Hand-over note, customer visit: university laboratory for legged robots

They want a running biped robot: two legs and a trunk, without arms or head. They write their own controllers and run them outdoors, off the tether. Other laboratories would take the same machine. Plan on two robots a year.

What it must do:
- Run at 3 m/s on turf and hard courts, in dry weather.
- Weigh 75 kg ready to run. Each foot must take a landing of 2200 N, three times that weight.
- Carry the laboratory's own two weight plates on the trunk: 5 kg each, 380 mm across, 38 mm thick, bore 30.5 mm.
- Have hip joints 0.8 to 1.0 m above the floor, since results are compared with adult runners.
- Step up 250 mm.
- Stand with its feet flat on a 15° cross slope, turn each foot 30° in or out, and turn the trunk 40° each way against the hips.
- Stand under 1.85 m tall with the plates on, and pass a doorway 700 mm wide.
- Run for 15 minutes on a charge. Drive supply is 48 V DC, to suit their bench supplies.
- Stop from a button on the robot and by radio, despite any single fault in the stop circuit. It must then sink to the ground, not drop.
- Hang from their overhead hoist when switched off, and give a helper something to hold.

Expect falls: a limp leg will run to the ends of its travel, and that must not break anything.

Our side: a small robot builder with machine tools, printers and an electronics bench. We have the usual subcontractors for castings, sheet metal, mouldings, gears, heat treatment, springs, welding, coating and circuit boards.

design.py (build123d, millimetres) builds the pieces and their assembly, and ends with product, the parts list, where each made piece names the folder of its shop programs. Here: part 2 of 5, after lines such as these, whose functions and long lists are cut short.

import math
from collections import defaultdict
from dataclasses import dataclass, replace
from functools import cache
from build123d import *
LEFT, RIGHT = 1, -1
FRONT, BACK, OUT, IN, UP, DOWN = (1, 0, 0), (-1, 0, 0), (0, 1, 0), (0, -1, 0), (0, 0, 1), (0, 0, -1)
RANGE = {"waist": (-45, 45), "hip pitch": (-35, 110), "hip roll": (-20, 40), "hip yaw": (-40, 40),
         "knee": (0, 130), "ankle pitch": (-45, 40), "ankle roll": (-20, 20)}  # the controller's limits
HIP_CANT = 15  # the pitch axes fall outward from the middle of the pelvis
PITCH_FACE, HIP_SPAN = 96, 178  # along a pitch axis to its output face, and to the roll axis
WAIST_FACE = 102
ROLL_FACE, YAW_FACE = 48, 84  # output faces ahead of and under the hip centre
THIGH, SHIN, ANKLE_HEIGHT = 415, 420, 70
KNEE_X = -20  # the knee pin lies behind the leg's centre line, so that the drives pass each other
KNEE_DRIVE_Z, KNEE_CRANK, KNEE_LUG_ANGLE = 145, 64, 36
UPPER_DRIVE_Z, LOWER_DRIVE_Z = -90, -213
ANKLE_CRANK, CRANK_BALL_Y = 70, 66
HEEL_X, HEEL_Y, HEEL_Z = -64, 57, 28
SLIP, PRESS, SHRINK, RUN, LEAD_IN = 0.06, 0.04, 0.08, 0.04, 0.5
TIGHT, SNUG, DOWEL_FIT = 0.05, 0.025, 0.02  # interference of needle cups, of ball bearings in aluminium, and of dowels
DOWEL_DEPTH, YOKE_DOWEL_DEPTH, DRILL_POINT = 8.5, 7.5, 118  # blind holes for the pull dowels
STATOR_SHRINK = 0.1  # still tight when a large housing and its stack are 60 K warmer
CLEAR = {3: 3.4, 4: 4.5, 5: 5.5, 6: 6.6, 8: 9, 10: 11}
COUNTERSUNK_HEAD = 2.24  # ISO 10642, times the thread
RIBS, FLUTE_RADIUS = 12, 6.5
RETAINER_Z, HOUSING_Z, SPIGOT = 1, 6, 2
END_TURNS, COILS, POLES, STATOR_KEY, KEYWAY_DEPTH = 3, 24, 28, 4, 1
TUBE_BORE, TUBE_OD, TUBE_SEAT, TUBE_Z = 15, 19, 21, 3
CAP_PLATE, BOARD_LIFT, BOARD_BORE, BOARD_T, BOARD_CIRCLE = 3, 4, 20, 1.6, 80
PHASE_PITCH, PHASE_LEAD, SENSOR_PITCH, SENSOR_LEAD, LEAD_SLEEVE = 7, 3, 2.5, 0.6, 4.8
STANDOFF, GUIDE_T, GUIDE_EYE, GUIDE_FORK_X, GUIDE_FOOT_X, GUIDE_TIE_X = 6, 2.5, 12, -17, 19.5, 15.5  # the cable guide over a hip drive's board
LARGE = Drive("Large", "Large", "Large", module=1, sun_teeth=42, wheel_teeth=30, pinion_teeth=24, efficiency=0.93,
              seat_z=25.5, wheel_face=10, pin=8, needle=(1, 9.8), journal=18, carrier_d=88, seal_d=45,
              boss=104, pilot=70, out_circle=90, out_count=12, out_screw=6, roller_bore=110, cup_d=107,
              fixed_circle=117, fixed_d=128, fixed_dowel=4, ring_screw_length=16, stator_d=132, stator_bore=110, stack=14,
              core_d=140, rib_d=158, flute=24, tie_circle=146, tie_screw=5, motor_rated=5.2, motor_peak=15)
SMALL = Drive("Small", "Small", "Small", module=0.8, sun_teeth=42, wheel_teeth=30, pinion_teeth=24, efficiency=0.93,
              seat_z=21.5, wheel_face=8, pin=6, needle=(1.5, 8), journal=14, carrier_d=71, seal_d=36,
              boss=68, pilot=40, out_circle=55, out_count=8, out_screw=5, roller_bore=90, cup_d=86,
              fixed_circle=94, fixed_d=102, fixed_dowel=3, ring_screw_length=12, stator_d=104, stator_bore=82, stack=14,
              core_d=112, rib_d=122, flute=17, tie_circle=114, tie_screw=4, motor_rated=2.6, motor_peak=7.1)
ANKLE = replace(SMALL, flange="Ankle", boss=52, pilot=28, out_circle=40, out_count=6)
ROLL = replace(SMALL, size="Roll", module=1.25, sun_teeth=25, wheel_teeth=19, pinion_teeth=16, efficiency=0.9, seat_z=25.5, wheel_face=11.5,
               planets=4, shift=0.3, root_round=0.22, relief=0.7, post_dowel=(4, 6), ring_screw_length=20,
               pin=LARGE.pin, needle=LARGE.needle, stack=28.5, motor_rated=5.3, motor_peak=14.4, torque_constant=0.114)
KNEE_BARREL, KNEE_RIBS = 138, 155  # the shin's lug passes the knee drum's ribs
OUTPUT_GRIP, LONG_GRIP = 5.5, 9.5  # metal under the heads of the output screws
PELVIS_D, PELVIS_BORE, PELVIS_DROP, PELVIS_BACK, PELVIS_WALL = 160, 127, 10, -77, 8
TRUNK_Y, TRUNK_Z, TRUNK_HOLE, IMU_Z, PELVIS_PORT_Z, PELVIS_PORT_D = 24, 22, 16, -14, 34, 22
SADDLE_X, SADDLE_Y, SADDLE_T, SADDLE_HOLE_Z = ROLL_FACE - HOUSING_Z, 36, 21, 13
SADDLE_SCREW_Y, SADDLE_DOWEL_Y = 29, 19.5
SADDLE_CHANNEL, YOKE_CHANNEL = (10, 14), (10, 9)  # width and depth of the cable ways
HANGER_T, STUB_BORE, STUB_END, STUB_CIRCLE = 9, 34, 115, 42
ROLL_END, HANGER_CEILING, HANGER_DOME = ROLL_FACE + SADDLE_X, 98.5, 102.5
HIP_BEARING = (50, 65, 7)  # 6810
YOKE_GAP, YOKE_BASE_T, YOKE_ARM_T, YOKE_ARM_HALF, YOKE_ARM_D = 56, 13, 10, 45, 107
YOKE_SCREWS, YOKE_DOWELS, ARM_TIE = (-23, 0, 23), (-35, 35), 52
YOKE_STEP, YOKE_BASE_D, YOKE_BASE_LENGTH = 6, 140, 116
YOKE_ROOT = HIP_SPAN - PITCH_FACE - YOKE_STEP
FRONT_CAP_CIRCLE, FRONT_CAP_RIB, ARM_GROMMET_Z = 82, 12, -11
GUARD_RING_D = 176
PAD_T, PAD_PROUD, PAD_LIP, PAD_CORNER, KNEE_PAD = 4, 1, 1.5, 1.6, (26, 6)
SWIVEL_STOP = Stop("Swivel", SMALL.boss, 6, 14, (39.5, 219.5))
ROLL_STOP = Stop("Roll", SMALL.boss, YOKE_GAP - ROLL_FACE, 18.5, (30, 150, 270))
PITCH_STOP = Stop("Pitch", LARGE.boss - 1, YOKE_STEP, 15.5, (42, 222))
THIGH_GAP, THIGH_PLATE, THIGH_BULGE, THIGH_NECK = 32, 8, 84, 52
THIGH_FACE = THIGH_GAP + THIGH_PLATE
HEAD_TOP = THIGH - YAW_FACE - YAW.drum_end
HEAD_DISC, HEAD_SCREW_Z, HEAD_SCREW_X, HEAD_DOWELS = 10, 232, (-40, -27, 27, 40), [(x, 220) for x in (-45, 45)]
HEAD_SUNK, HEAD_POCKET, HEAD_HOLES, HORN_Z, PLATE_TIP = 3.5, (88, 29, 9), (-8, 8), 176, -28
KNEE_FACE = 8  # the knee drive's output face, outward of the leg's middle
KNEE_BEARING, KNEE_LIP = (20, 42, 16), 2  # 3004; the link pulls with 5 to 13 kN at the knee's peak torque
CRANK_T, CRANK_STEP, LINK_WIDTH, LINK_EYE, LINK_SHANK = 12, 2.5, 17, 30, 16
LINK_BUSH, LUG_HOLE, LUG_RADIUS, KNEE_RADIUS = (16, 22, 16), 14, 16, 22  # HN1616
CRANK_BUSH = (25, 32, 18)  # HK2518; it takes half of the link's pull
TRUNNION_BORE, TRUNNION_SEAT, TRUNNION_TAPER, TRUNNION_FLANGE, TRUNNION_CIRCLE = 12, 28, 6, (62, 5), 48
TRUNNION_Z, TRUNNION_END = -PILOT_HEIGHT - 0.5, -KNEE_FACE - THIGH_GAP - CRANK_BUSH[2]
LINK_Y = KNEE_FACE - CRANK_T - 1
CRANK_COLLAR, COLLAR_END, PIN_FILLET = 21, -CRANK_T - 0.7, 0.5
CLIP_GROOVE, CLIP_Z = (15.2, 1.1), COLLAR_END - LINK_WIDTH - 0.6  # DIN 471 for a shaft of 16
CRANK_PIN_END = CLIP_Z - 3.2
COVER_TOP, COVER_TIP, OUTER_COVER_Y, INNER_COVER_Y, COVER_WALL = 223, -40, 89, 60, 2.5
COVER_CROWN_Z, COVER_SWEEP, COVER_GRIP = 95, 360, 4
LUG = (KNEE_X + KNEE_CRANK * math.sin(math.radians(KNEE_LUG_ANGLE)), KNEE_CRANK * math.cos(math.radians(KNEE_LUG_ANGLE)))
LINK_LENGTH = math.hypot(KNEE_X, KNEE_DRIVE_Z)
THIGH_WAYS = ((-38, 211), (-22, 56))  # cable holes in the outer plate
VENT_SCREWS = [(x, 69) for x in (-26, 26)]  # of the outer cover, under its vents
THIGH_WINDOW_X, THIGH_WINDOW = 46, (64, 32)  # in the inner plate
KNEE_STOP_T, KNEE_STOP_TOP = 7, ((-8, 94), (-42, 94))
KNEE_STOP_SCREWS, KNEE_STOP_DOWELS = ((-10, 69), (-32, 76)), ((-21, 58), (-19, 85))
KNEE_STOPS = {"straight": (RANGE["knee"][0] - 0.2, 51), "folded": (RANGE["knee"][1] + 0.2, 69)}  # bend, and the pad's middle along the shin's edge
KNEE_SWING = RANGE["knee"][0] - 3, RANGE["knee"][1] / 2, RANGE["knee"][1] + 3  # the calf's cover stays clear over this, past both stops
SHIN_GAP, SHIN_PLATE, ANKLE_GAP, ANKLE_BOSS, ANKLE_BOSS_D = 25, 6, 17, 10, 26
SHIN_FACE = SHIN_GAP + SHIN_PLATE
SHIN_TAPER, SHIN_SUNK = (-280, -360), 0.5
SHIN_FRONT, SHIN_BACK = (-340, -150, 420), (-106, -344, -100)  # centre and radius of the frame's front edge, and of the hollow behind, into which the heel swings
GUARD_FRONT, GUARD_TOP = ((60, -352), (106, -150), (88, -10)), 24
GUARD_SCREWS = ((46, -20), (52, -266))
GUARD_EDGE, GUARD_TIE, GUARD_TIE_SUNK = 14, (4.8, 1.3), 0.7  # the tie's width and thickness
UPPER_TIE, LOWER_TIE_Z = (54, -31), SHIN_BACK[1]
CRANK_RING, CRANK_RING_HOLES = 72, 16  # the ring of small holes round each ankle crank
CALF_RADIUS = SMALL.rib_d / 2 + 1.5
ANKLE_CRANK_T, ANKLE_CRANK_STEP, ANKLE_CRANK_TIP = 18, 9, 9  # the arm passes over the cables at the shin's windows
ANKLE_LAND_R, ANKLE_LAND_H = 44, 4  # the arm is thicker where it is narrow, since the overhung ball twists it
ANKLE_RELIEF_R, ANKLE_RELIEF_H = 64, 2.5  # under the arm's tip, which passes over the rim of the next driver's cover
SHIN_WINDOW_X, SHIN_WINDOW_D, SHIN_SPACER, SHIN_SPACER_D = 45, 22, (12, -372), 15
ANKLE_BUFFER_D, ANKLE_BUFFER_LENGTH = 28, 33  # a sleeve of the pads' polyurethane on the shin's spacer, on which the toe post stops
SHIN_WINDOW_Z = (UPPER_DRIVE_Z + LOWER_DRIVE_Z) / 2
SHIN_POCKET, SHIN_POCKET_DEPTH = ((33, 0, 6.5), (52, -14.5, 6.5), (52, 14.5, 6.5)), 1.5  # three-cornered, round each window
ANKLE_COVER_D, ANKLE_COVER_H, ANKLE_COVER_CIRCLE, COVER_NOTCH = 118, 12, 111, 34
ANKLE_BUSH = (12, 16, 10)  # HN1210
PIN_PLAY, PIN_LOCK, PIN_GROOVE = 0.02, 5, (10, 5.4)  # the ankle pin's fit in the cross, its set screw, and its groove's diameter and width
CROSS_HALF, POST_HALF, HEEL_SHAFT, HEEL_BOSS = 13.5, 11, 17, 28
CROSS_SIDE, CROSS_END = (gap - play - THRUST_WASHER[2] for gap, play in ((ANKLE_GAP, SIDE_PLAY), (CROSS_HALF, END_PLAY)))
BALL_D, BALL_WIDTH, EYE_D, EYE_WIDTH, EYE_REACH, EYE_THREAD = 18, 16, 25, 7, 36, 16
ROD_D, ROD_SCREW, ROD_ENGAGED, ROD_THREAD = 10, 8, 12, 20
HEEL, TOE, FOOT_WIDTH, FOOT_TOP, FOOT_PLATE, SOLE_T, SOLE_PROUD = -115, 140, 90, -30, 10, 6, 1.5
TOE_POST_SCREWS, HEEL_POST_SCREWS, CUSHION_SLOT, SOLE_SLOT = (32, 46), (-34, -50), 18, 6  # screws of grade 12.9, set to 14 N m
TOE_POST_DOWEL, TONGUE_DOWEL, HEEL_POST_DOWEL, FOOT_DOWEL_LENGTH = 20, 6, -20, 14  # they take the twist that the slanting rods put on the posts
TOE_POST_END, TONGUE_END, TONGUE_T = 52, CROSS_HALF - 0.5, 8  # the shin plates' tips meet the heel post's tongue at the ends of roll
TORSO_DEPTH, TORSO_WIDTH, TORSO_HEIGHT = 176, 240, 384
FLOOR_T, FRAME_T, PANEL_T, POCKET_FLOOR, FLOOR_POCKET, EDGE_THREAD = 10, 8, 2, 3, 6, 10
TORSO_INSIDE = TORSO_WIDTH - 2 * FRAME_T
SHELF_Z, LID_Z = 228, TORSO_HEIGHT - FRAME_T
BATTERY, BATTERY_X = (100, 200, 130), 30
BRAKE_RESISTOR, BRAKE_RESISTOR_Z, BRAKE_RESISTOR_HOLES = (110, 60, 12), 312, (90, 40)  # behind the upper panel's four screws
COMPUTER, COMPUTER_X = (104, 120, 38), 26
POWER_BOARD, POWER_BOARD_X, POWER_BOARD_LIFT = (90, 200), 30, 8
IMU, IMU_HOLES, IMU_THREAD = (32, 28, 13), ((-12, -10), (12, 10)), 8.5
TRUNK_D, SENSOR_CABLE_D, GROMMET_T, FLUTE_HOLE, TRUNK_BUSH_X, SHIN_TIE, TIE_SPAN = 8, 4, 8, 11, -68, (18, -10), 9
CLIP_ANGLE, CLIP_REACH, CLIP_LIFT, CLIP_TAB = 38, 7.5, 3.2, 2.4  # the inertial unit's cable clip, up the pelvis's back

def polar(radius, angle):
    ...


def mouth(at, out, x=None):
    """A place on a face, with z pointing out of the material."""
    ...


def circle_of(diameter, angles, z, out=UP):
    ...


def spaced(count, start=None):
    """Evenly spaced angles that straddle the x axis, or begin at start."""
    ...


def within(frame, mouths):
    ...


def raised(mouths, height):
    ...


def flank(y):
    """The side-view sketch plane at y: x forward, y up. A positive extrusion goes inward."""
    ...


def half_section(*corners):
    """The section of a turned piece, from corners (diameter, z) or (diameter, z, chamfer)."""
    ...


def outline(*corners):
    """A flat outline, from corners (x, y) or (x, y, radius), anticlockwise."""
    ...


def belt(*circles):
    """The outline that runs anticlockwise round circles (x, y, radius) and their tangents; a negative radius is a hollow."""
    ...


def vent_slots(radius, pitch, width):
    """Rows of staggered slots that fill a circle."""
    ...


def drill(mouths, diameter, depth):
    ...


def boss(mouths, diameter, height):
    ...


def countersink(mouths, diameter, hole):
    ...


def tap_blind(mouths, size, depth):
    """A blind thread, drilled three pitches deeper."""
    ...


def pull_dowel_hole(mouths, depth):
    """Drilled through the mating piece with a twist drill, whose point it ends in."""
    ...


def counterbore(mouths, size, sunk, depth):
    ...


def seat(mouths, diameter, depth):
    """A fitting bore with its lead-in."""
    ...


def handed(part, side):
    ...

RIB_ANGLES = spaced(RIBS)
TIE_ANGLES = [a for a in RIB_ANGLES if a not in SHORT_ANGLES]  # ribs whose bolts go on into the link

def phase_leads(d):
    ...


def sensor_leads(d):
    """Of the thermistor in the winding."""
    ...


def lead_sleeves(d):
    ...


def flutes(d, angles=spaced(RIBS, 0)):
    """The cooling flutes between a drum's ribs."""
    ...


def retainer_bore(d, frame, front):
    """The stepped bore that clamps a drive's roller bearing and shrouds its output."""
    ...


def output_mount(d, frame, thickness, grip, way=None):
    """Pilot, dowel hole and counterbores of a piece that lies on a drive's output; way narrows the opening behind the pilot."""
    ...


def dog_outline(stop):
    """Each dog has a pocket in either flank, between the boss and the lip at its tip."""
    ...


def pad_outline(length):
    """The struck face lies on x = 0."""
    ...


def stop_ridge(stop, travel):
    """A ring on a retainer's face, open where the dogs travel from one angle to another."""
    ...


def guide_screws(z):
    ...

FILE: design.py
def make_cable_guide():
    """Stands still over a hip drive's turning tube. The cable comes through its rounded eye and is tied to its tongue, so no twist reaches the plugs."""
    eye, feet = GUIDE_EYE / 2 + 5, [(at.position.X, at.position.Y) for at in guide_screws(0)]
    with BuildPart() as guide:
        with BuildSketch():
            Circle(eye)
            add(belt((0, 0, eye - 3), (GUIDE_FORK_X, 0, 6.5)))
            for x, y in feet:  # the arms fork behind the power sockets
                add(belt((GUIDE_FORK_X, 0, 5), (x, y, 3.8)))
            Rectangle(GUIDE_FOOT_X, 7, align=(Align.MIN, Align.CENTER))
            with Locations((GUIDE_FOOT_X, 0)):
                SlotOverall(11, 3.4, rotation=90)
            Circle(GUIDE_EYE / 2, mode=Mode.SUBTRACT)
        extrude(amount=GUIDE_T)
        fillet([e for e in guide.edges().filter_by(GeomType.CIRCLE) if abs(e.radius - GUIDE_EYE / 2) < 0.01], 1.2)
        with BuildSketch(Plane.XY.offset(GUIDE_T)):
            for foot in feet:
                add(belt((GUIDE_FORK_X, 0, 1.5), (*foot, 1.2)))
            with Locations(*feet):
                Circle(4.5, mode=Mode.SUBTRACT)
        extrude(amount=3)
        boss([mouth((GUIDE_FOOT_X, 0, 0), DOWN)], 3, STANDOFF)
        drill(guide_screws(GUIDE_T), CLEAR[3], GUIDE_T)
    return guide.part


def make_stator(d):
    """Wound stack with a keyway. Its stiff, sleeved leads set the end cap's angle, and go through it into the driver board."""
    middle, top = (d.stator_d + d.stator_bore) / 4 - 1, d.stack_z + d.stack + END_TURNS
    with BuildPart() as stator:
        with BuildSketch(Plane.XY.offset(d.stack_z)):
            Circle((d.stator_d + STATOR_SHRINK) / 2)
            Circle(d.stator_bore / 2, mode=Mode.SUBTRACT)
            with Locations((d.stator_d / 2, 0)):
                Rectangle(2 * KEYWAY_DEPTH, STATOR_KEY + 0.1, mode=Mode.SUBTRACT)
        extrude(amount=d.stack)
        with BuildSketch(Plane.XY.offset(d.stack_z - END_TURNS)):
            with PolarLocations(middle, COILS):
                Rectangle(6.5, round(2 * math.pi * middle / COILS) - 2.5)
        extrude(amount=d.stack + 2 * END_TURNS)
        boss([Pos(x, y, top - 1) for x, y in lead_sleeves(d)], LEAD_SLEEVE, d.board_z - top)
        for leads, size in ((phase_leads(d), PHASE_LEAD), (sensor_leads(d), SENSOR_LEAD)):
            boss([Pos(x, y, top) for x, y in leads], size, d.board_z + BOARD_T + 1 - top)
    return stator.part


def make_magnet_ring(d):
    with BuildPart() as ring:
        with BuildSketch():
            Circle(d.stator_bore / 2 - 0.5)
            Circle(d.magnet_bore / 2, mode=Mode.SUBTRACT)
            with PolarLocations(d.stator_bore / 2, POLES):
                Rectangle(6, 1, mode=Mode.SUBTRACT)
        extrude(amount=d.stack)
    return ring.part


def make_driver_board(d):
    with BuildPart() as board:
        with BuildSketch():
            Circle(d.board_d / 2)
            Circle(BOARD_BORE / 2, mode=Mode.SUBTRACT)
        extrude(amount=BOARD_T)
        drill(circle_of(BOARD_CIRCLE, spaced(4), BOARD_T), 3.2, BOARD_T)
        for leads, size in ((phase_leads(d), PHASE_LEAD), (sensor_leads(d), SENSOR_LEAD)):
            drill([Pos(x, y, BOARD_T) for x, y in leads], size + 0.2, BOARD_T)
    return board.part


# ======== Pelvis and hips

CANT = Rot(-HIP_CANT, 0, 0)
PITCH_DRIVE = CANT * mouth((0, PITCH_FACE, 0), IN, BACK)  # in the pelvis
WAIST_DRIVE = mouth((0, 0, WAIST_FACE), UP, BACK)
ROLL_DRIVE = mouth((ROLL_FACE, 0, 0), BACK, DOWN)  # in the hip
YAW_DRIVE = mouth((0, 0, -YAW_FACE), DOWN, BACK)
IMU_PLACE = mouth((PELVIS_BACK, 0, IMU_Z), BACK)
IMU_CLIP = Pos(0, 0, -PELVIS_DROP) * Rot(0, CLIP_ANGLE, 0) * mouth((-PELVIS_D / 2, -CLIP_REACH, 0), BACK, UP)


def sided(place, side):
    """A place of the left side, carried over to the side given."""
    plane = Plane(place)
    origin, x, z = ((v.X, side * v.Y, v.Z) for v in (plane.origin, plane.x_dir, plane.z_dir))
    return mouth(origin, z, x)


def saddle_holes(y, end, wall=0):
    """Two holes in one end of a saddle, in the frame of the drive that it lies on."""
    return [mouth((end * (SADDLE_X + wall), way * y, -SADDLE_HOLE_Z), (end, 0, 0)) for way in (-1, 1)]


def yoke_holes(places, z, out):
    """Holes at the root of a yoke arm, in the arm's frame."""
    return [mouth((x, -YOKE_ROOT + YOKE_BASE_T / 2, z), out) for x in places]


def pelvis_profile():
    with BuildSketch(flank(0)) as profile:
        with Locations((0, -PELVIS_DROP)):
            Circle(PELVIS_D / 2)
        Rectangle(2 * (SADDLE_X + PELVIS_WALL), WAIST_FACE - SWIVEL_STOP.height, align=(Align.CENTER, Align.MIN))
        fillet([v for v in profile.vertices() if 0 < v.Y < PELVIS_D / 2], 9)
        with Locations((PELVIS_BACK, 0)):
            Rectangle(10, PELVIS_D, align=(Align.MAX, Align.CENTER), mode=Mode.SUBTRACT)
        with Locations((0, -PELVIS_DROP)):
            Circle(PELVIS_BORE / 2, mode=Mode.SUBTRACT)
    return profile.sketch


def pelvis_vents():
    with BuildSketch(Plane.YZ.offset(PELVIS_D / 2)) as vents:
        with Locations((0, -PELVIS_DROP - 8)), GridLocations(0, 20, 1, 4):
            SlotOverall(38, 9)
        with Locations((0, PELVIS_PORT_Z)):
            Circle(PELVIS_PORT_D / 2)
    return vents.sketch


def make_pelvis():
    """Wedge ring between the two hip pitch drives, with a fork on top for the waist's saddle."""
    floor = WAIST_FACE - SADDLE_T
    with BuildPart() as pelvis:
        extrude(pelvis_profile(), PELVIS_D / 2, both=True)
        with Locations((0, 0, floor)):
            Box(2 * SADDLE_X, PELVIS_D, SADDLE_T, align=(Align.CENTER, Align.CENTER, Align.MIN), mode=Mode.SUBTRACT)
        for side in (LEFT, RIGHT):
            face = sided(PITCH_DRIVE, side) * mouth((0, 0, LARGE.rear), DOWN)
            split(bisect_by=Plane(face), keep=Keep.BOTTOM)
            seat([face], LARGE.cap_d, SPIGOT)
            tap_blind(within(face, circle_of(LARGE.tie_circle, TIE_ANGLES, 0)), LARGE.tie_screw, 11)
            with Locations((0, side * (SADDLE_Y + 20), floor)):
                Box(PELVIS_D, 40, SADDLE_T, align=(Align.CENTER, Align.CENTER, Align.MIN), mode=Mode.SUBTRACT)
            drill([mouth((-PELVIS_D / 2, side * TRUNK_Y, TRUNK_Z), BACK)], TRUNK_HOLE, 45)
        extrude(pelvis_vents(), -60, mode=Mode.SUBTRACT)
        for end in (-1, 1):
            drill(within(WAIST_DRIVE, saddle_holes(SADDLE_SCREW_Y, end, PELVIS_WALL)), CLEAR[6], PELVIS_WALL)
            drill(within(WAIST_DRIVE, saddle_holes(SADDLE_DOWEL_Y, end, PELVIS_WALL)), 6, PELVIS_WALL)
        tap_blind(within(IMU_PLACE, on_deck(IMU_HOLES, 0)) + [IMU_CLIP], 3, IMU_THREAD)
    return pelvis.part


def make_guard_ring():
    """Black bumper round a hip pitch drive's bolt heads."""
    inside = LARGE.rib_d + 0.6
    with BuildPart() as ring:
        revolve(half_section((136, -4), (GUARD_RING_D, -4), (GUARD_RING_D, 11), (inside, 11), (inside, RETAINER_Z), (136, RETAINER_Z)), Axis.Z)
        fillet(ring.edges().filter_by(GeomType.CIRCLE).group_by(SortBy.RADIUS)[-1], 5)
        with BuildSketch(Plane.XY.offset(RETAINER_Z)):
            with PolarLocations(LARGE.tie_circle / 2 - 3, RIBS, RIB_ANGLES[0]):
                SlotCenterToCenter(6, 10)
        extrude(amount=-5, mode=Mode.SUBTRACT)
        counterbore(circle_of(LARGE.tie_circle, spaced(4, 0), -4, DOWN), 3, 2, 5)
    return ring.part


def make_saddle():
    """Lies on the output of a hip yaw or waist drive; the cables come in through its channel."""
    with BuildPart() as saddle:
        with BuildSketch(Plane.XY.offset(-SADDLE_T)):
            RectangleRounded(2 * SADDLE_X, 2 * SADDLE_Y, 2)
        extrude(amount=SADDLE_T - SWIVEL_STOP.height)
        extrude(dog_outline(SWIVEL_STOP), SWIVEL_STOP.height, DOWN)
        with BuildSketch(Plane.XY.offset(-SADDLE_T)):
            Rectangle(SADDLE_CHANNEL[0], 2 * SADDLE_Y)
        extrude(amount=SADDLE_CHANNEL[1], mode=Mode.SUBTRACT)
        output_mount(SMALL, Location(), SADDLE_T, LONG_GRIP, way=32)
        for end in (-1, 1):
            tap_blind(saddle_holes(SADDLE_SCREW_Y, end), 6, 14)
            pull_dowel_hole(saddle_holes(SADDLE_DOWEL_Y, end), DOWEL_DEPTH)
    return saddle.part


def hanger_outline():
    """A roll drum's end plate, with a tab that reaches down to the saddle."""
    tab = YAW_FACE - SWIVEL_STOP.height
    with BuildSketch() as shape:
        add(outline((0, -SADDLE_Y), (tab, -SADDLE_Y, 5), (tab, SADDLE_Y, 5), (0, SADDLE_Y)))
        Circle(SMALL.rib_d / 2)
        fillet([v for v in shape.vertices() if 0 < v.X < SMALL.rib_d / 2], 12)
    return shape.sketch


def hanger_holes(y, z):
    return [Pos(YAW_FACE - SADDLE_HOLE_Z, way * y, z) for way in (-1, 1)]


def make_front_hanger(side):
    """The hip roll drive's bearing retainer, from which the leg hangs."""
    with BuildPart() as hanger:
        extrude(Plane.XY.offset(RETAINER_Z) * hanger_outline(), HOUSING_Z - RETAINER_Z)
        retainer_bore(SMALL, Location(), RETAINER_Z)
        stop_ridge(ROLL_STOP, [90 + side * (90 + HIP_CANT + end) for end in RANGE["hip roll"]])
        drill(circle_of(SMALL.tie_circle, RIB_ANGLES, HOUSING_Z), CLEAR[SMALL.tie_screw], HOUSING_Z)
        drill(hanger_holes(SADDLE_SCREW_Y, HOUSING_Z), CLEAR[6], HOUSING_Z)
        drill(hanger_holes(SADDLE_DOWEL_Y, HOUSING_Z), 6, HOUSING_Z)
    return hanger.part


def make_rear_hanger():
    """Closes the roll drum over its driver board; the hollow stub runs in the yoke's support bearing."""
    d, back, shoulder, stub = ROLL, ROLL_END + HANGER_T, ROLL_FACE + YOKE_GAP, HIP_BEARING[0]
    with BuildPart() as hanger:
        boss([Pos(0, 0, d.rear)], d.rib_d, ROLL_END - d.rear)
        extrude(flutes(d), ROLL_END, mode=Mode.SUBTRACT)
        extrude(Plane.XY.offset(ROLL_END) * hanger_outline(), HANGER_T)
        revolve(half_section((0, back), (d.core_d + 4, back), (d.core_d - 3, HANGER_DOME), (stub + 4, HANGER_DOME), (stub + 4, shoulder),
                             (stub, shoulder), (stub, STUB_END, LEAD_IN), (0, STUB_END)), Axis.Z)
        seat([mouth((0, 0, d.rear), DOWN)], d.cap_d, SPIGOT)
        revolve(half_section((0, d.rear), (d.cap_d - 4, d.rear), (d.cap_d - 4, HANGER_CEILING, 2), (stub + 6, HANGER_CEILING),
                             (STUB_BORE, shoulder + 1), (STUB_BORE, STUB_END), (0, STUB_END)), Axis.Z, mode=Mode.SUBTRACT)
        drill(circle_of(d.tie_circle, TIE_ANGLES, d.rear, DOWN), d.tie_screw, ROLL_END - d.rear)
        drill(circle_of(d.tie_circle, TIE_ANGLES, HANGER_DOME), CLEAR[d.tie_screw], HANGER_DOME - ROLL_END)
        drill(hanger_holes(SADDLE_SCREW_Y, back), CLEAR[6], HANGER_T)
        drill(hanger_holes(SADDLE_DOWEL_Y, back), 6, HANGER_T)
        tap_blind(circle_of(STUB_CIRCLE, spaced(4, 0), STUB_END), 3, 8)
    return hanger.part


def yoke_base_holes(places):
    """Holes in both edges of the yoke's base."""
    return [m for end in (-1, 1) for m in on_flank([(x, -YOKE_STEP - YOKE_BASE_T / 2) for x in places], end * YOKE_GAP)]


def make_yoke_base():
    """Lies on the hip pitch output, in that drive's frame; the arms are screwed to its two edges."""
    face = -YOKE_STEP - YOKE_BASE_T
    with BuildPart() as base:
        with BuildSketch(Plane.XY.offset(face)):
            Circle(YOKE_BASE_D / 2)
            Rectangle(YOKE_BASE_LENGTH, 2 * YOKE_GAP, mode=Mode.INTERSECT)
        extrude(amount=YOKE_BASE_T)
        extrude(dog_outline(PITCH_STOP), YOKE_STEP, DOWN)
        with BuildSketch(Plane.XY.offset(face)):
            Rectangle(YOKE_BASE_LENGTH, YOKE_CHANNEL[0])
        extrude(amount=YOKE_CHANNEL[1], mode=Mode.SUBTRACT)
        output_mount(LARGE, Location(), -face, LONG_GRIP)
        tap_blind(yoke_base_holes(YOKE_SCREWS), 6, 11.5)
        pull_dowel_hole(yoke_base_holes(YOKE_DOWELS), YOKE_DOWEL_DEPTH)
    return base.part


def arm_outline():
    return belt((0, 0, YOKE_ARM_D / 2), *[(way * (YOKE_ARM_HALF - 4), 4 - YOKE_ROOT, 4) for way in (-1, 1)])


def make_front_arm():
    """Holds the hip roll drive's output, and grips that drive's cable in a grommet. The holes by its edges take the yoke cable's tie."""
    inside = ROLL_FACE - YOKE_GAP
    front = inside - YOKE_ARM_T
    with BuildPart() as arm:
        extrude(Plane.XY.offset(front) * arm_outline(), YOKE_ARM_T)
        extrude(dog_outline(ROLL_STOP), ROLL_STOP.height, DOWN)
        output_mount(SMALL, Location(), -front, LONG_GRIP, way=TRUNK_HOLE)
        drill([mouth((0, 0, front), DOWN)], SMALL.pilot, ARM_GROMMET_Z - front)
        drill(circle_of(FRONT_CAP_CIRCLE, spaced(4, 0), inside), 3, YOKE_ARM_T)
        drill(yoke_holes(YOKE_SCREWS, inside, UP), CLEAR[6], YOKE_ARM_T)
        drill(yoke_holes(YOKE_DOWELS, inside, UP), 6, YOKE_ARM_T)
        drill([Pos(way * (YOKE_ARM_HALF - 3), -ARM_TIE, inside) for way in (-1, 1)], 4.5, YOKE_ARM_T)
    return arm.part


def make_rear_arm():
    inside = ROLL_FACE + YOKE_GAP
    back = inside + YOKE_ARM_T
    with BuildPart() as arm:
        extrude(Plane.XY.offset(inside) * arm_outline(), YOKE_ARM_T)
        seat([mouth((0, 0, inside), DOWN)], HIP_BEARING[1] - SNUG, HIP_BEARING[2])
        drill([Pos(0, 0, back)], HIP_BEARING[1] - 4, YOKE_ARM_T)
        drill(yoke_holes(YOKE_SCREWS, back, UP), CLEAR[6], YOKE_ARM_T)
        drill(yoke_holes(YOKE_DOWELS, back, UP), 6, YOKE_ARM_T)
    return arm.part


def make_hip_cap(diameter, height, screw_circle, notch, side=None):
    """Black cap over the cables at one end of the hip roll axis. A front one has a side, and a rib along that side's pitch axis."""
    edge, screws = height / 2, circle_of(screw_circle, spaced(4), 0)
    with BuildPart() as cap:
        with BuildSketch(Plane.XZ):
            add(outline((0, 0), (diameter / 2, 0), (diameter / 2, height, edge), (0, height)))
        skin = revolve(axis=Axis.Z)
        with BuildSketch(Plane.XZ):
            add(outline((0, 0), (diameter / 2 - 2, 0), (diameter / 2 - 2, height - 3, edge - 2), (0, height - 3)))
        revolve(axis=Axis.Z, mode=Mode.SUBTRACT)
        boss(screws, 9.5, height)
        add(skin, mode=Mode.INTERSECT)
        drill([Pos(0, 0, height)], diameter - 28, 1)
        if side:
            with BuildSketch(Plane.XY.offset(height - 1)):
                SlotOverall(diameter - 32, FRONT_CAP_RIB, rotation=-45 * side)
            extrude(amount=2)
        counterbore(raised(screws, height), 3, height - 3, height)
        with BuildSketch(Plane.YZ.offset(diameter / 2)):
            SlotOverall(2 * notch, notch, rotation=90)
        extrude(amount=-8, mode=Mode.SUBTRACT)
    return cap.part


# ======== Thigh and knee

KNEE, HEAD_SCREWS = (KNEE_X, 0), [(x, HEAD_SCREW_Z) for x in HEAD_SCREW_X]
KNEE_DRIVE = mouth((0, KNEE_FACE, KNEE_DRIVE_Z), OUT, BACK)
COVER_SCREWS = [(x, KNEE_DRIVE_Z + z) for x, z in (polar(76, a) for a in (30, 150, 210, 330))] + [(24, 10)]


def calf_centre(bend):
    """Where the upper ankle drive lies, seen from the thigh, with the knee bent so far."""
    x, z = polar(math.hypot(KNEE_X, UPPER_DRIVE_Z), math.degrees(math.atan2(UPPER_DRIVE_Z, -KNEE_X)) - bend)
    return KNEE_X + x, z


def knee_pads():
    """Side-view places of the knee stop's two pads; x points into the block, away from the shin plate's edge that meets it."""
    pads = []
    for way, (x, z, radius), (bend, reach) in zip((1, -1), ((*LUG, LUG_RADIUS), (0, UPPER_DRIVE_Z, CALF_RADIUS)), KNEE_STOPS.values()):
        normal = math.atan2(z, x - KNEE_X) + way * math.acos((KNEE_RADIUS - radius) / math.hypot(x - KNEE_X, z))
        pads.append(Pos(*KNEE) * Rot(0, 0, math.degrees(normal) - bend) * Pos(KNEE_RADIUS, -way * reach))
    return pads


def cover_screws(way):
    return COVER_SCREWS + VENT_SCREWS * (way > 0)


def thigh_outline(top, tip, inset=0, waisted=True):
    """The thigh from the side: neck, bulge round the knee drive, and taper. The waist at the back lets the calf fold in."""
    hollow, corner = 12, 26
    shoulder = KNEE_DRIVE_Z + math.sqrt((THIGH_BULGE + hollow + 0.1) ** 2 - (THIGH_NECK + hollow) ** 2)
    waist = [(*calf_centre(RANGE["knee"][1]), -ANKLE_COVER_D / 2 - 1.2), (KNEE_X, 0, -tip)] if waisted else [(KNEE_X, 0, 30), (-8, tip + corner, corner)]
    circles = [(THIGH_NECK + hollow, shoulder, -hollow), (0, THIGH, THIGH_NECK), (-THIGH_NECK - hollow, shoulder, -hollow),
               (0, KNEE_DRIVE_Z, THIGH_BULGE), *waist, (9, tip + corner, corner), (0, KNEE_DRIVE_Z, THIGH_BULGE)]
    with BuildSketch() as shape:
        add(belt(*[(x, z, r - inset) for x, z, r in circles]))
        with Locations((0, top - inset)):
            Rectangle(THIGH, THIGH, align=(Align.CENTER, Align.MIN), mode=Mode.SUBTRACT)
    return shape.sketch

def on_flank(points, y):
    """Mouths at side-view points on the face at y, looking away from the leg's middle."""
    return [mouth((x, y, z), OUT if y > 0 else IN) for x, z in points]


def head_profile():
    with BuildSketch(flank(0)) as profile:
        add(thigh_outline(HEAD_TOP - HEAD_DISC, PLATE_TIP))
        with Locations((0, KNEE_DRIVE_Z)):
            Circle(LARGE.rib_d / 2 + 1, mode=Mode.SUBTRACT)
        with Locations((0, HORN_Z)):
            Rectangle(THIGH, THIGH, align=(Align.CENTER, Align.MAX), mode=Mode.SUBTRACT)
    return profile.sketch


def head_vents():
    with BuildSketch(Plane.YZ) as vents:
        with Locations((0, HORN_Z + 19)), GridLocations(0, 16, 1, 2):
            SlotOverall(48, 9)
    return vents.sketch


def make_thigh_head():
    """Joins the hip yaw drum to the two thigh plates; its slotted horns close the thigh over the knee drive."""
    with BuildPart() as head:
        extrude(head_profile(), THIGH_GAP, both=True)
        boss([Pos(0, 0, HEAD_TOP - HEAD_DISC)], SMALL.rib_d + 1, HEAD_DISC)
        seat([Pos(0, 0, HEAD_TOP)], SMALL.cap_d, SPIGOT)
        with BuildSketch(Plane.XY.offset(HEAD_TOP)):
            RectangleRounded(*HEAD_POCKET)
        extrude(amount=HORN_Z - HEAD_TOP, mode=Mode.SUBTRACT)
        extrude(head_vents(), THIGH_BULGE, both=True, mode=Mode.SUBTRACT)
        drill([mouth((THIGH_NECK, y, HEAD_SCREW_Z), FRONT) for y in HEAD_HOLES], 10, 2 * THIGH_NECK)
        drill(circle_of(SMALL.tie_circle, TIE_ANGLES, HEAD_TOP), SMALL.tie_screw, HEAD_DISC)
        for way in (-1, 1):
            tap_blind(on_flank(HEAD_SCREWS, way * THIGH_GAP), 6, 11)
            pull_dowel_hole(on_flank(HEAD_DOWELS, way * THIGH_GAP), DOWEL_DEPTH)
    return head.part


def make_thigh_plate(way, side):
    """way 1: the outer plate, which carries the knee drive; way -1: the inner one, with the crank's second bearing and the knee stop."""
    inside, face, boss_end = way * THIGH_GAP, way * THIGH_FACE, way * (THIGH_GAP + KNEE_LIP + KNEE_BEARING[2])
    with BuildPart() as plate:
        extrude(flank(inside) * thigh_outline(HEAD_TOP - HEAD_DISC, PLATE_TIP), THIGH_PLATE, (0, way, 0))
        boss(on_flank([KNEE], face), KNEE_BEARING[1] + 8, abs(boss_end - face))
        seat(on_flank([KNEE], boss_end), KNEE_BEARING[1] - SNUG, KNEE_BEARING[2])
        drill(on_flank([KNEE], face), KNEE_BEARING[1] - 5, THIGH_PLATE)
        with BuildSketch(flank(face)):
            with Locations((0, HEAD_SCREW_Z)), GridLocations(HEAD_SCREW_X[-1] + HEAD_SCREW_X[-2], 0, 2, 1):
                SlotCenterToCenter(HEAD_SCREW_X[-1] - HEAD_SCREW_X[-2], 13)
        extrude(amount=HEAD_SUNK * way, mode=Mode.SUBTRACT)
        drill(on_flank(HEAD_SCREWS, face), CLEAR[6], THIGH_PLATE)
        drill(on_flank(HEAD_DOWELS, face), 6, THIGH_PLATE)
        drill(on_flank(cover_screws(way), face), 3, THIGH_PLATE)
        if way > 0:
            seat([mouth((0, inside, KNEE_DRIVE_Z), IN)], KNEE_BARREL, THIGH_PLATE)
            drill(within(KNEE_DRIVE, circle_of(LARGE.tie_circle, TIE_ANGLES, face - KNEE_FACE)), LARGE.tie_screw, THIGH_PLATE)
            drill(on_flank(THIGH_WAYS[:1], face), FLUTE_HOLE, THIGH_PLATE)
            drill(on_flank(THIGH_WAYS[1:], face), TRUNK_HOLE, THIGH_PLATE)
            drill(on_flank([calf_centre(KNEE_SWING[-1])], face), ANKLE_COVER_D + 2, THIGH_PLATE)
        else:
            boss(on_flank([(0, KNEE_DRIVE_Z)], face), CRANK_BUSH[1] + 14, abs(boss_end - face))
            seat(on_flank([(0, KNEE_DRIVE_Z)], boss_end), CRANK_BUSH[1] - TIGHT, CRANK_BUSH[2])
            drill(on_flank(KNEE_STOP_SCREWS, face), CLEAR[6], THIGH_PLATE)
            drill(on_flank(KNEE_STOP_DOWELS, face), 6, THIGH_PLATE)
            with BuildSketch(flank(face)), Locations((0, KNEE_DRIVE_Z)), GridLocations(2 * THIGH_WINDOW_X, 0, 2, 1):
                SlotOverall(*THIGH_WINDOW, rotation=90)
            extrude(amount=-THIGH_PLATE, mode=Mode.SUBTRACT)
    return handed(plate.part, side)


def make_knee_stop():
    """Wedge over the knee: the shin plate's lug meets one face when the leg is straight, its calf the other when it is folded"""
    pads, pocket, end = knee_pads(), pad_outline(KNEE_PAD[0]), KNEE_PAD[0] / 2 + 2 * PAD_LIP
    lips = [(PAD_T, end), (PAD_PROUD, end), (PAD_PROUD, -end)]
    front, back = ([tuple((pad * Pos(*corner)).position)[:2] for corner in corners] for pad, corners in zip(pads, (lips, lips[1:])))
    with BuildPart() as stop:
        with BuildSketch():
            add(outline(*front, *[(*corner, 6) for corner in KNEE_STOP_TOP], *back))
            with Locations(*pads):
                add(pocket, mode=Mode.SUBTRACT)
        extrude(amount=KNEE_STOP_T)
        drill([Pos(x, z, KNEE_STOP_T) for x, z in KNEE_STOP_SCREWS], 6, KNEE_STOP_T)
        drill([Pos(x, z, KNEE_STOP_T) for x, z in KNEE_STOP_DOWELS], 6 - DOWEL_FIT, KNEE_STOP_T)
    return stop.part


@cache
def cover_body(way, inset):
    """The skin of a thigh cover, or with an inset the room inside it. The outer one is crowned over the drive and falls to the knee."""
    crown, edge = (OUTER_COVER_Y, 13) if way > 0 else (INNER_COVER_Y, 9)
    with BuildPart() as body:
        extrude(flank(way * THIGH_FACE) * thigh_outline(HEAD_TOP, COVER_TIP if way > 0 else PLATE_TIP, inset, way < 0), crown - inset - THIGH_FACE, (0, way, 0))
        if way > 0:
            with BuildSketch(Plane.YZ):
                with Locations((crown - COVER_SWEEP, COVER_CROWN_Z)):
                    Rectangle(2 * COVER_SWEEP, THIGH, align=(Align.MIN, Align.MAX))
                    Circle(COVER_SWEEP - inset, mode=Mode.SUBTRACT)
            extrude(amount=THIGH, both=True, mode=Mode.SUBTRACT)
        crowns = [f for f in body.faces() if way * f.normal_at().Y > 0.7]
        rim = [e for f in crowns for e in f.edges() if e.geom_type != GeomType.LINE or abs(e.tangent_at().X) < 0.999 or e.center().Z < 0]
        fillet(rim, edge - inset)
        with BuildSketch(Plane.YZ):
            add(outline((-crown - 1 + inset, -THIGH), (crown + 1 - inset, -THIGH), (crown + 1 - inset, COVER_TOP - inset, edge - inset), (-crown - 1 + inset, COVER_TOP - inset, edge - inset)))
        extrude(amount=THIGH, both=True, mode=Mode.INTERSECT)
    return body.part


def make_thigh_cover(way, side):
    skin, screws = cover_body(way, 0), on_flank(cover_screws(way), way * THIGH_FACE)
    with BuildPart() as room:
        add(cover_body(way, COVER_WALL))
        with BuildSketch(flank(way * THIGH_FACE)):
            for x, z in COVER_SCREWS:
                SlotCenterPoint((x + math.copysign(6, x), z), (x, z), 12)
            with Locations(*cover_screws(way)):
                Circle(5)
        extrude(amount=-way * OUTER_COVER_Y, mode=Mode.SUBTRACT)
    with BuildPart() as cover:
        add(skin)
        add(room.part, mode=Mode.SUBTRACT)
        counterbore(raised(screws, OUTER_COVER_Y), 3, OUTER_COVER_Y - COVER_GRIP, OUTER_COVER_Y)
        if way > 0:
            with BuildSketch(flank(OUTER_COVER_Y)), Locations((0, KNEE_DRIVE_Z)):
                add(vent_slots(48, 12, 5))
            extrude(amount=COVER_WALL + 2, mode=Mode.SUBTRACT)
            with BuildSketch(flank(THIGH_FACE)):  # the calf's cover passes under the rim
                with BuildLine(mode=Mode.PRIVATE) as swing:
                    ThreePointArc(*[calf_centre(bend) for bend in KNEE_SWING])
                SlotArc(swing.wire(), ANKLE_COVER_D + 2)
            extrude(amount=THIGH_FACE - SHIN_FACE - ANKLE_COVER_H - 1, mode=Mode.SUBTRACT)
    return handed(cover.part, side)


def crank_pin_section():
    """Collar, root fillet, raceway and clip groove."""
    run, (groove, width) = LINK_BUSH[0], CLIP_GROOVE
    with BuildSketch(Plane.XZ) as section:
        add(outline((0, CRANK_PIN_END), (run / 2 - 0.3, CRANK_PIN_END), (run / 2, CRANK_PIN_END + 0.5), (run / 2, CLIP_Z - width),
                    (groove / 2, CLIP_Z - width), (groove / 2, CLIP_Z), (run / 2, CLIP_Z), (run / 2, COLLAR_END, PIN_FILLET),
                    (CRANK_COLLAR / 2, COLLAR_END), (CRANK_COLLAR / 2, -CRANK_T), (0, -CRANK_T)))
    return section.sketch


def trunnion_screws(z=-CRANK_T):
    return circle_of(TRUNNION_CIRCLE, spaced(6), z, DOWN)


def make_crank_trunnion():
    """Pressed through the crank and screwed to it. A piece of its own, so that the grinding wheel reaches it and the crank's pin"""
    run, press, (flange, thick) = CRANK_BUSH[0], TRUNNION_SEAT + PRESS, TRUNNION_FLANGE
    with BuildPart() as trunnion:
        revolve(half_section(
            (TRUNNION_BORE, TRUNNION_END), (run, TRUNNION_END, LEAD_IN), (run, -CRANK_T - TRUNNION_TAPER), (press, -CRANK_T), (press, TRUNNION_Z), (flange, TRUNNION_Z),
            (flange, TRUNNION_Z + thick, LEAD_IN), (TUBE_SEAT + 8, TRUNNION_Z + thick), (TUBE_SEAT + 5, TRUNNION_Z + thick - 1.5), (TRUNNION_BORE, TRUNNION_Z + thick - 1.5)), Axis.Z)
        drill(trunnion_screws(TRUNNION_Z), 5, thick)
    return trunnion.part


def make_knee_crank(stock=0, pin_section=None):
    """Crank and pin in one piece of steel; the link runs between the drive's bearing and the trunnion's.

    The soft blank takes grinding stock in its bores, and a fuller pin."""
    with BuildPart() as crank:
        extrude(Plane.XY.offset(-CRANK_T) * belt((0, 0, LARGE.boss / 2 + 1), (KNEE_CRANK, 0, 14)), CRANK_T - CRANK_STEP, UP)
        boss([Pos(0, 0, -CRANK_STEP)], LARGE.boss, CRANK_STEP)
        output_mount(replace(LARGE, pilot=LARGE.pilot - 2 * stock), Location(), CRANK_T, OUTPUT_GRIP, way=TRUNNION_SEAT - 2 * stock)
        drill(trunnion_screws(), CLEAR[5], CRANK_T)
        countersink(trunnion_screws(), COUNTERSUNK_HEAD * 5, CLEAR[5])
        revolve(Pos(KNEE_CRANK, 0) * (pin_section or crank_pin_section()), Axis((KNEE_CRANK, 0, 0), UP))
    return crank.part


def make_knee_link():
    """From the crank's eye at the origin to the shin's; it widens toward the knee."""
    wide = SHIN_GAP + LINK_Y - 0.3
    with BuildPart() as link:
        with BuildSketch() as shape:
            Rectangle(LINK_LENGTH, LINK_SHANK, align=(Align.MIN, Align.CENTER))
            with Locations((0, 0), (LINK_LENGTH, 0)):
                Circle(LINK_EYE / 2)
            fillet([v for v in shape.vertices() if abs(v.Y) > 1], 10)
        extrude(amount=wide)
        with BuildSketch(Plane.XZ):
            add(outline((-LINK_EYE, LINK_WIDTH), (LINK_EYE, LINK_WIDTH, 40), (LINK_LENGTH - LINK_EYE, wide), (-LINK_EYE, wide)))
            add(belt((50, 8.7, 4), (LINK_LENGTH - LINK_EYE, 9.8, 5)))
        extrude(amount=LINK_EYE, both=True, mode=Mode.SUBTRACT)
        seat([mouth((x, 0, 0), DOWN) for x in (0, LINK_LENGTH)], LINK_BUSH[1] - TIGHT, wide)
    return link.part


def make_lug_pin():
    """Carries the knee link, and is pressed into both shin plates; z is the leg's y."""
    end, run = LUG_HOLE + PRESS, LINK_BUSH[0]
    with BuildPart() as pin:
        revolve(half_section(
            (0, -SHIN_FACE), (end, -SHIN_FACE, LEAD_IN), (end, -SHIN_GAP), (run, -SHIN_GAP), (run, LINK_Y + 0.2), (20, LINK_Y + 0.2),
            (20, SHIN_GAP), (end, SHIN_GAP), (end, SHIN_FACE, LEAD_IN), (0, SHIN_FACE)), Axis.Z)
    return pin.part


def make_knee_pin():
    journal, end = KNEE_BEARING[0], THIGH_GAP + KNEE_LIP + KNEE_BEARING[2] - 0.5
    with BuildPart() as pin:
        revolve(half_section(
            (0, -end), (journal, -end, LEAD_IN), (journal, -SHIN_GAP), (journal + 5, -SHIN_GAP), (journal + 5, SHIN_GAP),
            (journal, SHIN_GAP), (journal, end, LEAD_IN), (0, end)), Axis.Z)
        tap_blind([mouth((0, 0, end), UP), mouth((0, 0, -end), DOWN)], 8, 17)
    return pin.part


def make_sleeve(bore, outside, length):
    with BuildPart() as sleeve:
        with BuildSketch():
            Circle(outside / 2)
            Circle(bore / 2, mode=Mode.SUBTRACT)
        extrude(amount=length)
    return sleeve.part


def make_knee_spacer():
    return make_sleeve(KNEE_BEARING[0] + 0.1, KNEE_BEARING[0] + 6, THIGH_GAP + KNEE_LIP - SHIN_FACE)


# ======== Shin, ankle and foot

UPPER_DRIVE = mouth((0, -SHIN_FACE, UPPER_DRIVE_Z), OUT, DOWN)
LOWER_DRIVE = mouth((0, SHIN_FACE, LOWER_DRIVE_Z), IN, UP)
TIE_HOLES = [(SHIN_TIE[0] + x, SHIN_TIE[1] + z) for x, z in (polar(TIE_SPAN / 2, a) for a in (45, 225))]  # in the outer plate
PIN_LOCK_HOLE = mouth((-POST_HALF, 0, 0), BACK)  # in the cross
SHIN_WINDOWS = [(way * SHIN_WINDOW_X, SHIN_WINDOW_Z) for way in (1, -1)]


def shin_outline():
    calves = [(0, z, CALF_RADIUS) for z in (UPPER_DRIVE_Z, LOWER_DRIVE_Z)]
    return belt((*LUG, LUG_RADIUS), (*KNEE, KNEE_RADIUS), *calves, SHIN_BACK, (0, -SHIN, 16), SHIN_FRONT)


def make_shin_plate(way, side):
    """way 1: the outer plate, way -1: the inner. Each is the bearing retainer of one ankle drive and the rear mount of the other."""
    own, other = (LOWER_DRIVE, UPPER_DRIVE) if way > 0 else (UPPER_DRIVE, LOWER_DRIVE)
    face, (high, low), pocket = way * SHIN_FACE, SHIN_TAPER, belt(*SHIN_POCKET)
    edge = [(SHIN_GAP, THIGH), (SHIN_GAP, high), (ANKLE_GAP, low), (ANKLE_GAP, -2 * SHIN)]
    with BuildPart() as plate:
        extrude(flank(0) * shin_outline(), SHIN_FACE, (0, way, 0))
        with BuildSketch(Plane.YZ):
            Polygon(*[(way * y, z) for y, z in edge + [(y + SHIN_PLATE, z) for y, z in edge[::-1]]][::way], align=None)
        extrude(amount=SHIN, both=True, mode=Mode.INTERSECT)
        boss(on_flank([(0, -SHIN)], way * ANKLE_GAP), ANKLE_BOSS_D, ANKLE_BOSS)
        seat(on_flank([(0, -SHIN)], way * (ANKLE_GAP + ANKLE_BOSS)), ANKLE_BUSH[1] - TIGHT, ANKLE_BOSS)
        retainer_bore(ANKLE, own, 0)
        bolts = within(own, circle_of(ANKLE.tie_circle, RIB_ANGLES, 0, DOWN))
        drill(bolts, CLEAR[ANKLE.tie_screw], SHIN_PLATE)
        countersink(bolts, COUNTERSUNK_HEAD * ANKLE.tie_screw + 2 * SHIN_SUNK, CLEAR[ANKLE.tie_screw])
        seat([other * mouth((0, 0, ANKLE.rear), DOWN)], ANKLE.cap_d, SPIGOT)
        drill([other * mouth((0, 0, ANKLE.rear), DOWN)], ANKLE.cap_d - 6, SHIN_PLATE)
        drill(within(other, circle_of(ANKLE.tie_circle, TIE_ANGLES, ANKLE.rear, DOWN)), ANKLE.tie_screw, SHIN_PLATE)
        for (x, z), size in ((KNEE, KNEE_BEARING[0] + RUN), (LUG, LUG_HOLE)):
            seat([mouth((x, way * SHIN_GAP, z), (0, -way, 0))], size, SHIN_PLATE)
        with BuildSketch(flank(face)), Locations((0, SHIN_WINDOW_Z)), PolarLocations(0, 2):
            add(pocket)
        extrude(amount=way * SHIN_POCKET_DEPTH, mode=Mode.SUBTRACT)
        drill(on_flank(SHIN_WINDOWS, face), SHIN_WINDOW_D, SHIN_PLATE)
        drill(within(other, circle_of(ANKLE_COVER_CIRCLE, spaced(6, 0), ANKLE.rear, DOWN)), 3, SHIN_PLATE)
        drill(on_flank([*GUARD_SCREWS, *TIE_HOLES[:1 + way]], face), CLEAR[3], SHIN_PLATE)
        drill(within(own, circle_of(CRANK_RING, spaced(CRANK_RING_HOLES), 0, DOWN)), CLEAR[3], SHIN_PLATE)
        drill(on_flank([UPPER_TIE], face), CLEAR[5], SHIN_PLATE)
        drill(on_flank([SHIN_SPACER], face), CLEAR[6], SHIN_FACE)
    return handed(plate.part, side)


def make_shin_spacer():
    with BuildPart() as spacer:
        revolve(half_section((6, -ANKLE_GAP), (SHIN_SPACER_D, -ANKLE_GAP, LEAD_IN), (SHIN_SPACER_D, ANKLE_GAP, LEAD_IN), (6, ANKLE_GAP)), Axis.Z)
    return spacer.part


def make_ankle_buffer():
    return make_sleeve(SHIN_SPACER_D + 0.1, ANKLE_BUFFER_D, ANKLE_BUFFER_LENGTH)


def guard_body(inset):
    low, middle, high = [(x - inset, z) for x, z in GUARD_FRONT]
    with BuildPart() as body:
        with BuildSketch(flank(0)) as profile:
            with BuildLine():
                ThreePointArc(low, middle, high)
                Polyline(high, (58 - 1.5 * inset, GUARD_TOP), (0, GUARD_TOP), (0, low[1]), low)
            make_face()
            fillet(profile.vertices().sort_by_distance(high)[0], 40 - inset)
        extrude(amount=SHIN_FACE - inset, both=True)
        fillet([e for e in body.edges() if abs(e.center().Y) > 1 and e.center().X > 1 and low[1] + 1 < e.center().Z < GUARD_TOP - 1], GUARD_EDGE - inset)
    return body.part


def tie_loop(upper, grown=0):
    """What a cable tie closes round: the guard's nose, and the plates, through their holes (upper) or behind them."""
    z, edge, side = UPPER_TIE[1] if upper else LOWER_TIE_Z, GUARD_EDGE - GUARD_TIE_SUNK, SHIN_FACE - GUARD_EDGE
    arc = Edge.make_three_point_arc(*GUARD_FRONT)
    nose = arc.arc_center.X + math.sqrt(arc.radius**2 - (z - arc.arc_center.Y) ** 2) - GUARD_EDGE
    if upper:
        back = [(UPPER_TIE[0] + GUARD_TIE[1], SHIN_FACE - 0.4, 0.4)]
    else:
        high, low = SHIN_TAPER
        plate = ANKLE_GAP + SHIN_PLATE + (SHIN_GAP - ANKLE_GAP) * (z + GUARD_TIE[0] / 2 - low) / (high - low)
        rim = SHIN_FRONT[0] + math.sqrt(SHIN_FRONT[2] ** 2 - (z - GUARD_TIE[0] / 2 - SHIN_FRONT[1]) ** 2)
        back = [(rim, SHIN_FACE - 1, 1), (SHIN_BACK[0] - SHIN_BACK[2], plate, 0.4)]
    half = [(nose, side + GUARD_TIE_SUNK, edge), *back]
    return Plane.XY.offset(z) * belt(*[(x, way * y, r + grown) for way in (1, -1) for x, y, r in half[::way]])


def make_guard_tie(upper):
    """The upper one's head lies between the plates, the lower one's on a flank, clear of the heel."""
    width, thick = GUARD_TIE
    with BuildPart() as tie:
        extrude(tie_loop(upper, thick), width / 2, both=True)
        straights = [f for f in tie.faces().filter_by(GeomType.PLANE) if abs(f.normal_at().Z) < 0.1]
        under = min(straights, key=lambda f: f.center().X if upper else -f.area * f.normal_at().Y)
        with Locations(mouth(under.center(), under.normal_at(), UP)):
            Box(width + 2, 7, 5, align=(Align.CENTER, Align.CENTER, Align.MIN))
        extrude(tie_loop(upper), width, both=True, mode=Mode.SUBTRACT)
    return tie.part


def make_shin_guard():
    """Black shell down the shin's front edge, with four tabs between the plates, and seats for its two cable ties."""
    with BuildPart() as guard:
        add(guard_body(0))
        add(guard_body(3), mode=Mode.SUBTRACT)
        for way in (-1, 1):
            with BuildSketch(flank(way * (SHIN_GAP - 9))), Locations(*[(x + 10, z) for x, z in GUARD_SCREWS]):
                SlotCenterToCenter(20, 11)
            extrude(amount=13, dir=(0, way, 0))
            extrude(flank(way * SHIN_GAP) * shin_outline(), SHIN_PLATE, (0, way, 0), mode=Mode.SUBTRACT)
            drill(on_flank(GUARD_SCREWS, way * SHIN_GAP), 2.3, 9)
        for upper in (True, False):
            extrude(tie_loop(upper, 3) - tie_loop(upper), GUARD_TIE[0] / 2 + 0.2, both=True, mode=Mode.SUBTRACT)
    return guard.part


def make_ankle_cover():
    """Vented cap over an ankle driver; the cables leave by its two notches."""
    screws = circle_of(ANKLE_COVER_CIRCLE, spaced(6, 0), ANKLE_COVER_H)
    with BuildPart() as cover:
        revolve(half_section((102, 0), (ANKLE_COVER_D, 0), (ANKLE_COVER_D, 10), (80, ANKLE_COVER_H), (0, ANKLE_COVER_H),
                             (0, ANKLE_COVER_H - 1.5), (80, ANKLE_COVER_H - 1.5), (102, 9)), Axis.Z)
        with BuildSketch(Plane.XY.offset(ANKLE_COVER_H)):
            add(vent_slots(38, 10, 4), rotation=90)
            with PolarLocations(ANKLE_COVER_CIRCLE / 2 + 3, 6):
                SlotCenterToCenter(6, 6.5)
        extrude(amount=3 - ANKLE_COVER_H, mode=Mode.SUBTRACT)
        drill(screws, CLEAR[3], ANKLE_COVER_H)
        with BuildSketch(), Locations(*[Rot(0, 0, way * COVER_NOTCH) * Pos(ANKLE_COVER_D / 2, 0) for way in (-1, 1)]):
            Rectangle(20, 12)
        extrude(amount=TRUNK_D + 0.6, mode=Mode.SUBTRACT)
    return cover.part


def make_ankle_crank():
    hub, thick, step, tip = ANKLE.boss / 2, ANKLE_CRANK_T, ANKLE_CRANK_STEP, CRANK_BALL_Y - BALL_WIDTH / 2 - SHIN_FACE
    arm = belt((0, 0, hub + 1), (ANKLE_CRANK, 0, ANKLE_CRANK_TIP))
    with BuildPart() as crank:
        with BuildSketch(Plane.XY.offset(-thick)):
            add(arm)
        extrude(amount=thick - step)
        for face, radius, height, mode in ((thick, ANKLE_LAND_R, ANKLE_LAND_H, Mode.ADD), (step, ANKLE_RELIEF_R, ANKLE_RELIEF_H, Mode.SUBTRACT)):
            with BuildSketch(Plane.XY.offset(-face)):
                add(arm)
                Circle(radius, mode=Mode.SUBTRACT)
            extrude(amount=-height, mode=mode)
        boss([Pos(0, 0, -step)], ANKLE.boss, step)
        boss([mouth((ANKLE_CRANK, 0, -thick), DOWN)], 16, tip - thick)
        output_mount(ANKLE, Location(), thick, OUTPUT_GRIP)
        drill([mouth((ANKLE_CRANK, 0, -tip), DOWN)], 8, tip)
    return crank.part


def make_ankle_rod(centres):
    """M8 at both ends, right and left hand, so that turning it sets the sole square."""
    with BuildPart() as rod:
        length = centres - 2 * (EYE_REACH - ROD_ENGAGED)
        neck = ROD_THREAD + 2
        revolve(half_section((0, 0), (ROD_SCREW, 0, 0.8), (ROD_SCREW, neck), (ROD_D, neck + 2), (ROD_D, length - neck - 2),
                             (ROD_SCREW, length - neck), (ROD_SCREW, length, 0.8), (0, length)), Axis.Z)
    return rod.part


def make_ankle_cross():
    """The roll journals lie along z; the pitch pin slides through the block, and a set screw from below locks it."""
    journal, end = ANKLE_BUSH[0], CROSS_HALF + ANKLE_BUSH[2]
    with BuildPart() as cross:
        revolve(half_section((0, -end), (journal, -end, LEAD_IN), (journal, end, LEAD_IN), (0, end)), Axis.Z)
        Box(2 * POST_HALF, 2 * CROSS_SIDE, 2 * CROSS_END)
        seat([mouth((0, CROSS_SIDE, 0), OUT)], journal + PIN_PLAY, 2 * ANKLE_GAP)
        drill([PIN_LOCK_HOLE], PIN_LOCK, POST_HALF)
    return cross.part


def make_ankle_pin():
    """Hardened, and ground to h6 for the shin's needle bushes; the set screw bears in its groove."""
    journal, end, (groove, width) = ANKLE_BUSH[0], ANKLE_GAP + ANKLE_BOSS, PIN_GROOVE
    with BuildPart() as pin:
        revolve(half_section((0, -end), (journal, -end, LEAD_IN), (journal, -width / 2), (groove, -width / 2), (groove, width / 2),
                             (journal, width / 2), (journal, end, LEAD_IN), (0, end)), Axis.Z)
    return pin.part


def post_holes(*stations):
    return [mouth((x, 0, FOOT_TOP), DOWN) for x in stations]


def make_toe_post():
    """The front roll bearing; its top meets the ankle's buffer when the toes are right up."""
    with BuildPart() as post:
        with BuildSketch(flank(0)):
            add(outline((CROSS_HALF, FOOT_TOP), (TOE_POST_END, FOOT_TOP), (TOE_POST_END, POST_HALF, 3), (CROSS_HALF, POST_HALF)))
        extrude(amount=POST_HALF, both=True)
        seat([mouth((CROSS_HALF, 0, 0), BACK)], ANKLE_BUSH[1] - TIGHT, ANKLE_BUSH[2] + 1)
        tap_blind(post_holes(*TOE_POST_SCREWS), 6, 12)
        pull_dowel_hole(post_holes(TOE_POST_DOWEL), DOWEL_DEPTH)
    return post.part


def make_heel_post():
    """The rear roll bearing, with the horn that the two rods work on, and a tongue under the cross."""
    tongue = FOOT_TOP + TONGUE_T
    with BuildPart() as post:
        with BuildSketch(flank(0)) as profile:
            add(outline((-57, FOOT_TOP), (TONGUE_END, FOOT_TOP), (TONGUE_END, tongue), (-CROSS_HALF, tongue, 5.5), (-CROSS_HALF, POST_HALF), (-36, POST_HALF, 12),
                        (HEEL_X + 6, HEEL_Z + 7), (HEEL_X - 8, HEEL_Z - 4), (-57, -6, 20)))
            with Locations((HEEL_X, HEEL_Z)):
                Circle(HEEL_BOSS / 2)
            fillet([v for v in profile.vertices() if abs(math.hypot(v.X - HEEL_X, v.Y - HEEL_Z) - HEEL_BOSS / 2) < 0.01], 8)
        extrude(amount=POST_HALF, both=True)
        seat([mouth((-CROSS_HALF, 0, 0), FRONT)], ANKLE_BUSH[1] - TIGHT, ANKLE_BUSH[2] + 1)
        seat(on_flank([(HEEL_X, HEEL_Z)], POST_HALF), HEEL_SHAFT, 2 * POST_HALF)
        tap_blind(post_holes(*HEEL_POST_SCREWS), 6, 12)
        pull_dowel_hole(post_holes(HEEL_POST_DOWEL), DOWEL_DEPTH)
        drill(post_holes(TONGUE_DOWEL), 6 - DOWEL_FIT, TONGUE_T)
    return post.part


def make_heel_shaft():
    end, press, free = HEEL_Y - BALL_WIDTH / 2, HEEL_SHAFT + PRESS, HEEL_SHAFT - 0.5
    with BuildPart() as shaft:
        revolve(half_section((0, -end), (free, -end, LEAD_IN), (free, -POST_HALF - 1), (press, -POST_HALF), (press, POST_HALF),
                             (free, POST_HALF + 1), (free, end, LEAD_IN), (0, end)), Axis.Z)
        tap_blind([mouth((0, 0, end), UP), mouth((0, 0, -end), DOWN)], 8, 17)
    return shaft.part


def foot_outline(inset=0):
    half, heel, toe = FOOT_WIDTH / 2 - inset, HEEL + inset, TOE - inset
    return outline((heel, 4 - half, 22 - inset), (toe, -half, 26 - inset), (toe, half, 26 - inset), (heel, half - 4, 22 - inset))


def make_foot_plate():
    under = FOOT_TOP - FOOT_PLATE
    with BuildPart() as plate:
        extrude(Plane.XY.offset(under) * foot_outline(), FOOT_PLATE)
        with BuildSketch(Plane.XY.offset(under)):  # pockets
            with Locations(((HEEL + TOE) / 2, 0)), GridLocations(152, 48, 2, 2):
                RectangleRounded(68, 22, 7)
        extrude(amount=FOOT_PLATE - POCKET_FLOOR, mode=Mode.SUBTRACT)
        counterbore([mouth((x, 0, under), DOWN) for x in TOE_POST_SCREWS + HEEL_POST_SCREWS], 6, 4, FOOT_PLATE)
        drill(raised(post_holes(TOE_POST_DOWEL, TONGUE_DOWEL, HEEL_POST_DOWEL), FOOT_PLATE), 6, FOOT_PLATE)
    return plate.part


def make_foot_pad(thickness, slot, proud=0):
    """The foam cushion, or the rubber sole under it."""
    with BuildPart() as pad:
        extrude(foot_outline(-proud), thickness)
        with BuildSketch():  # slots for the key to the foot's screws
            for near, far in (TOE_POST_SCREWS, HEEL_POST_SCREWS):
                SlotCenterPoint(((near + far) / 2, 0), (far, 0), slot)
        extrude(amount=thickness, mode=Mode.SUBTRACT)
    return pad.part


# ======== Torso

DECKS = (FLOOR_T / 2, SHELF_Z + FRAME_T / 2, LID_Z + FRAME_T / 2)  # heights of the screw rows in floor, shelf and lid
PANELS = {"lower": (0, SHELF_Z + FRAME_T), "upper": (SHELF_Z + FRAME_T + 0.5, TORSO_HEIGHT), "rear": (0, TORSO_HEIGHT)}
BATTERY_SCREWS = [(BATTERY_X + x, y) for x in (-30, 30) for y in (-84, 84)]
CRADLE_SCREWS = [(x, way * (BATTERY[1] + TORSO_INSIDE) / 4) for x in (-5, 42) for way in (-1, 1)]
RESISTOR_SCREWS = [(y * BRAKE_RESISTOR_HOLES[0] / 2, z * BRAKE_RESISTOR_HOLES[1] / 2) for y in (-1, 1) for z in (-1, 1)]
COMPUTER_SCREWS = [(COMPUTER_X + x, y) for x in (-40, 40) for y in (-45, 45)]
POWER_SCREWS = [(x * (POWER_BOARD[0] / 2 - 5), y * (POWER_BOARD[1] / 2 - 5)) for x in (-1, 1) for y in (-1, 0, 1)]
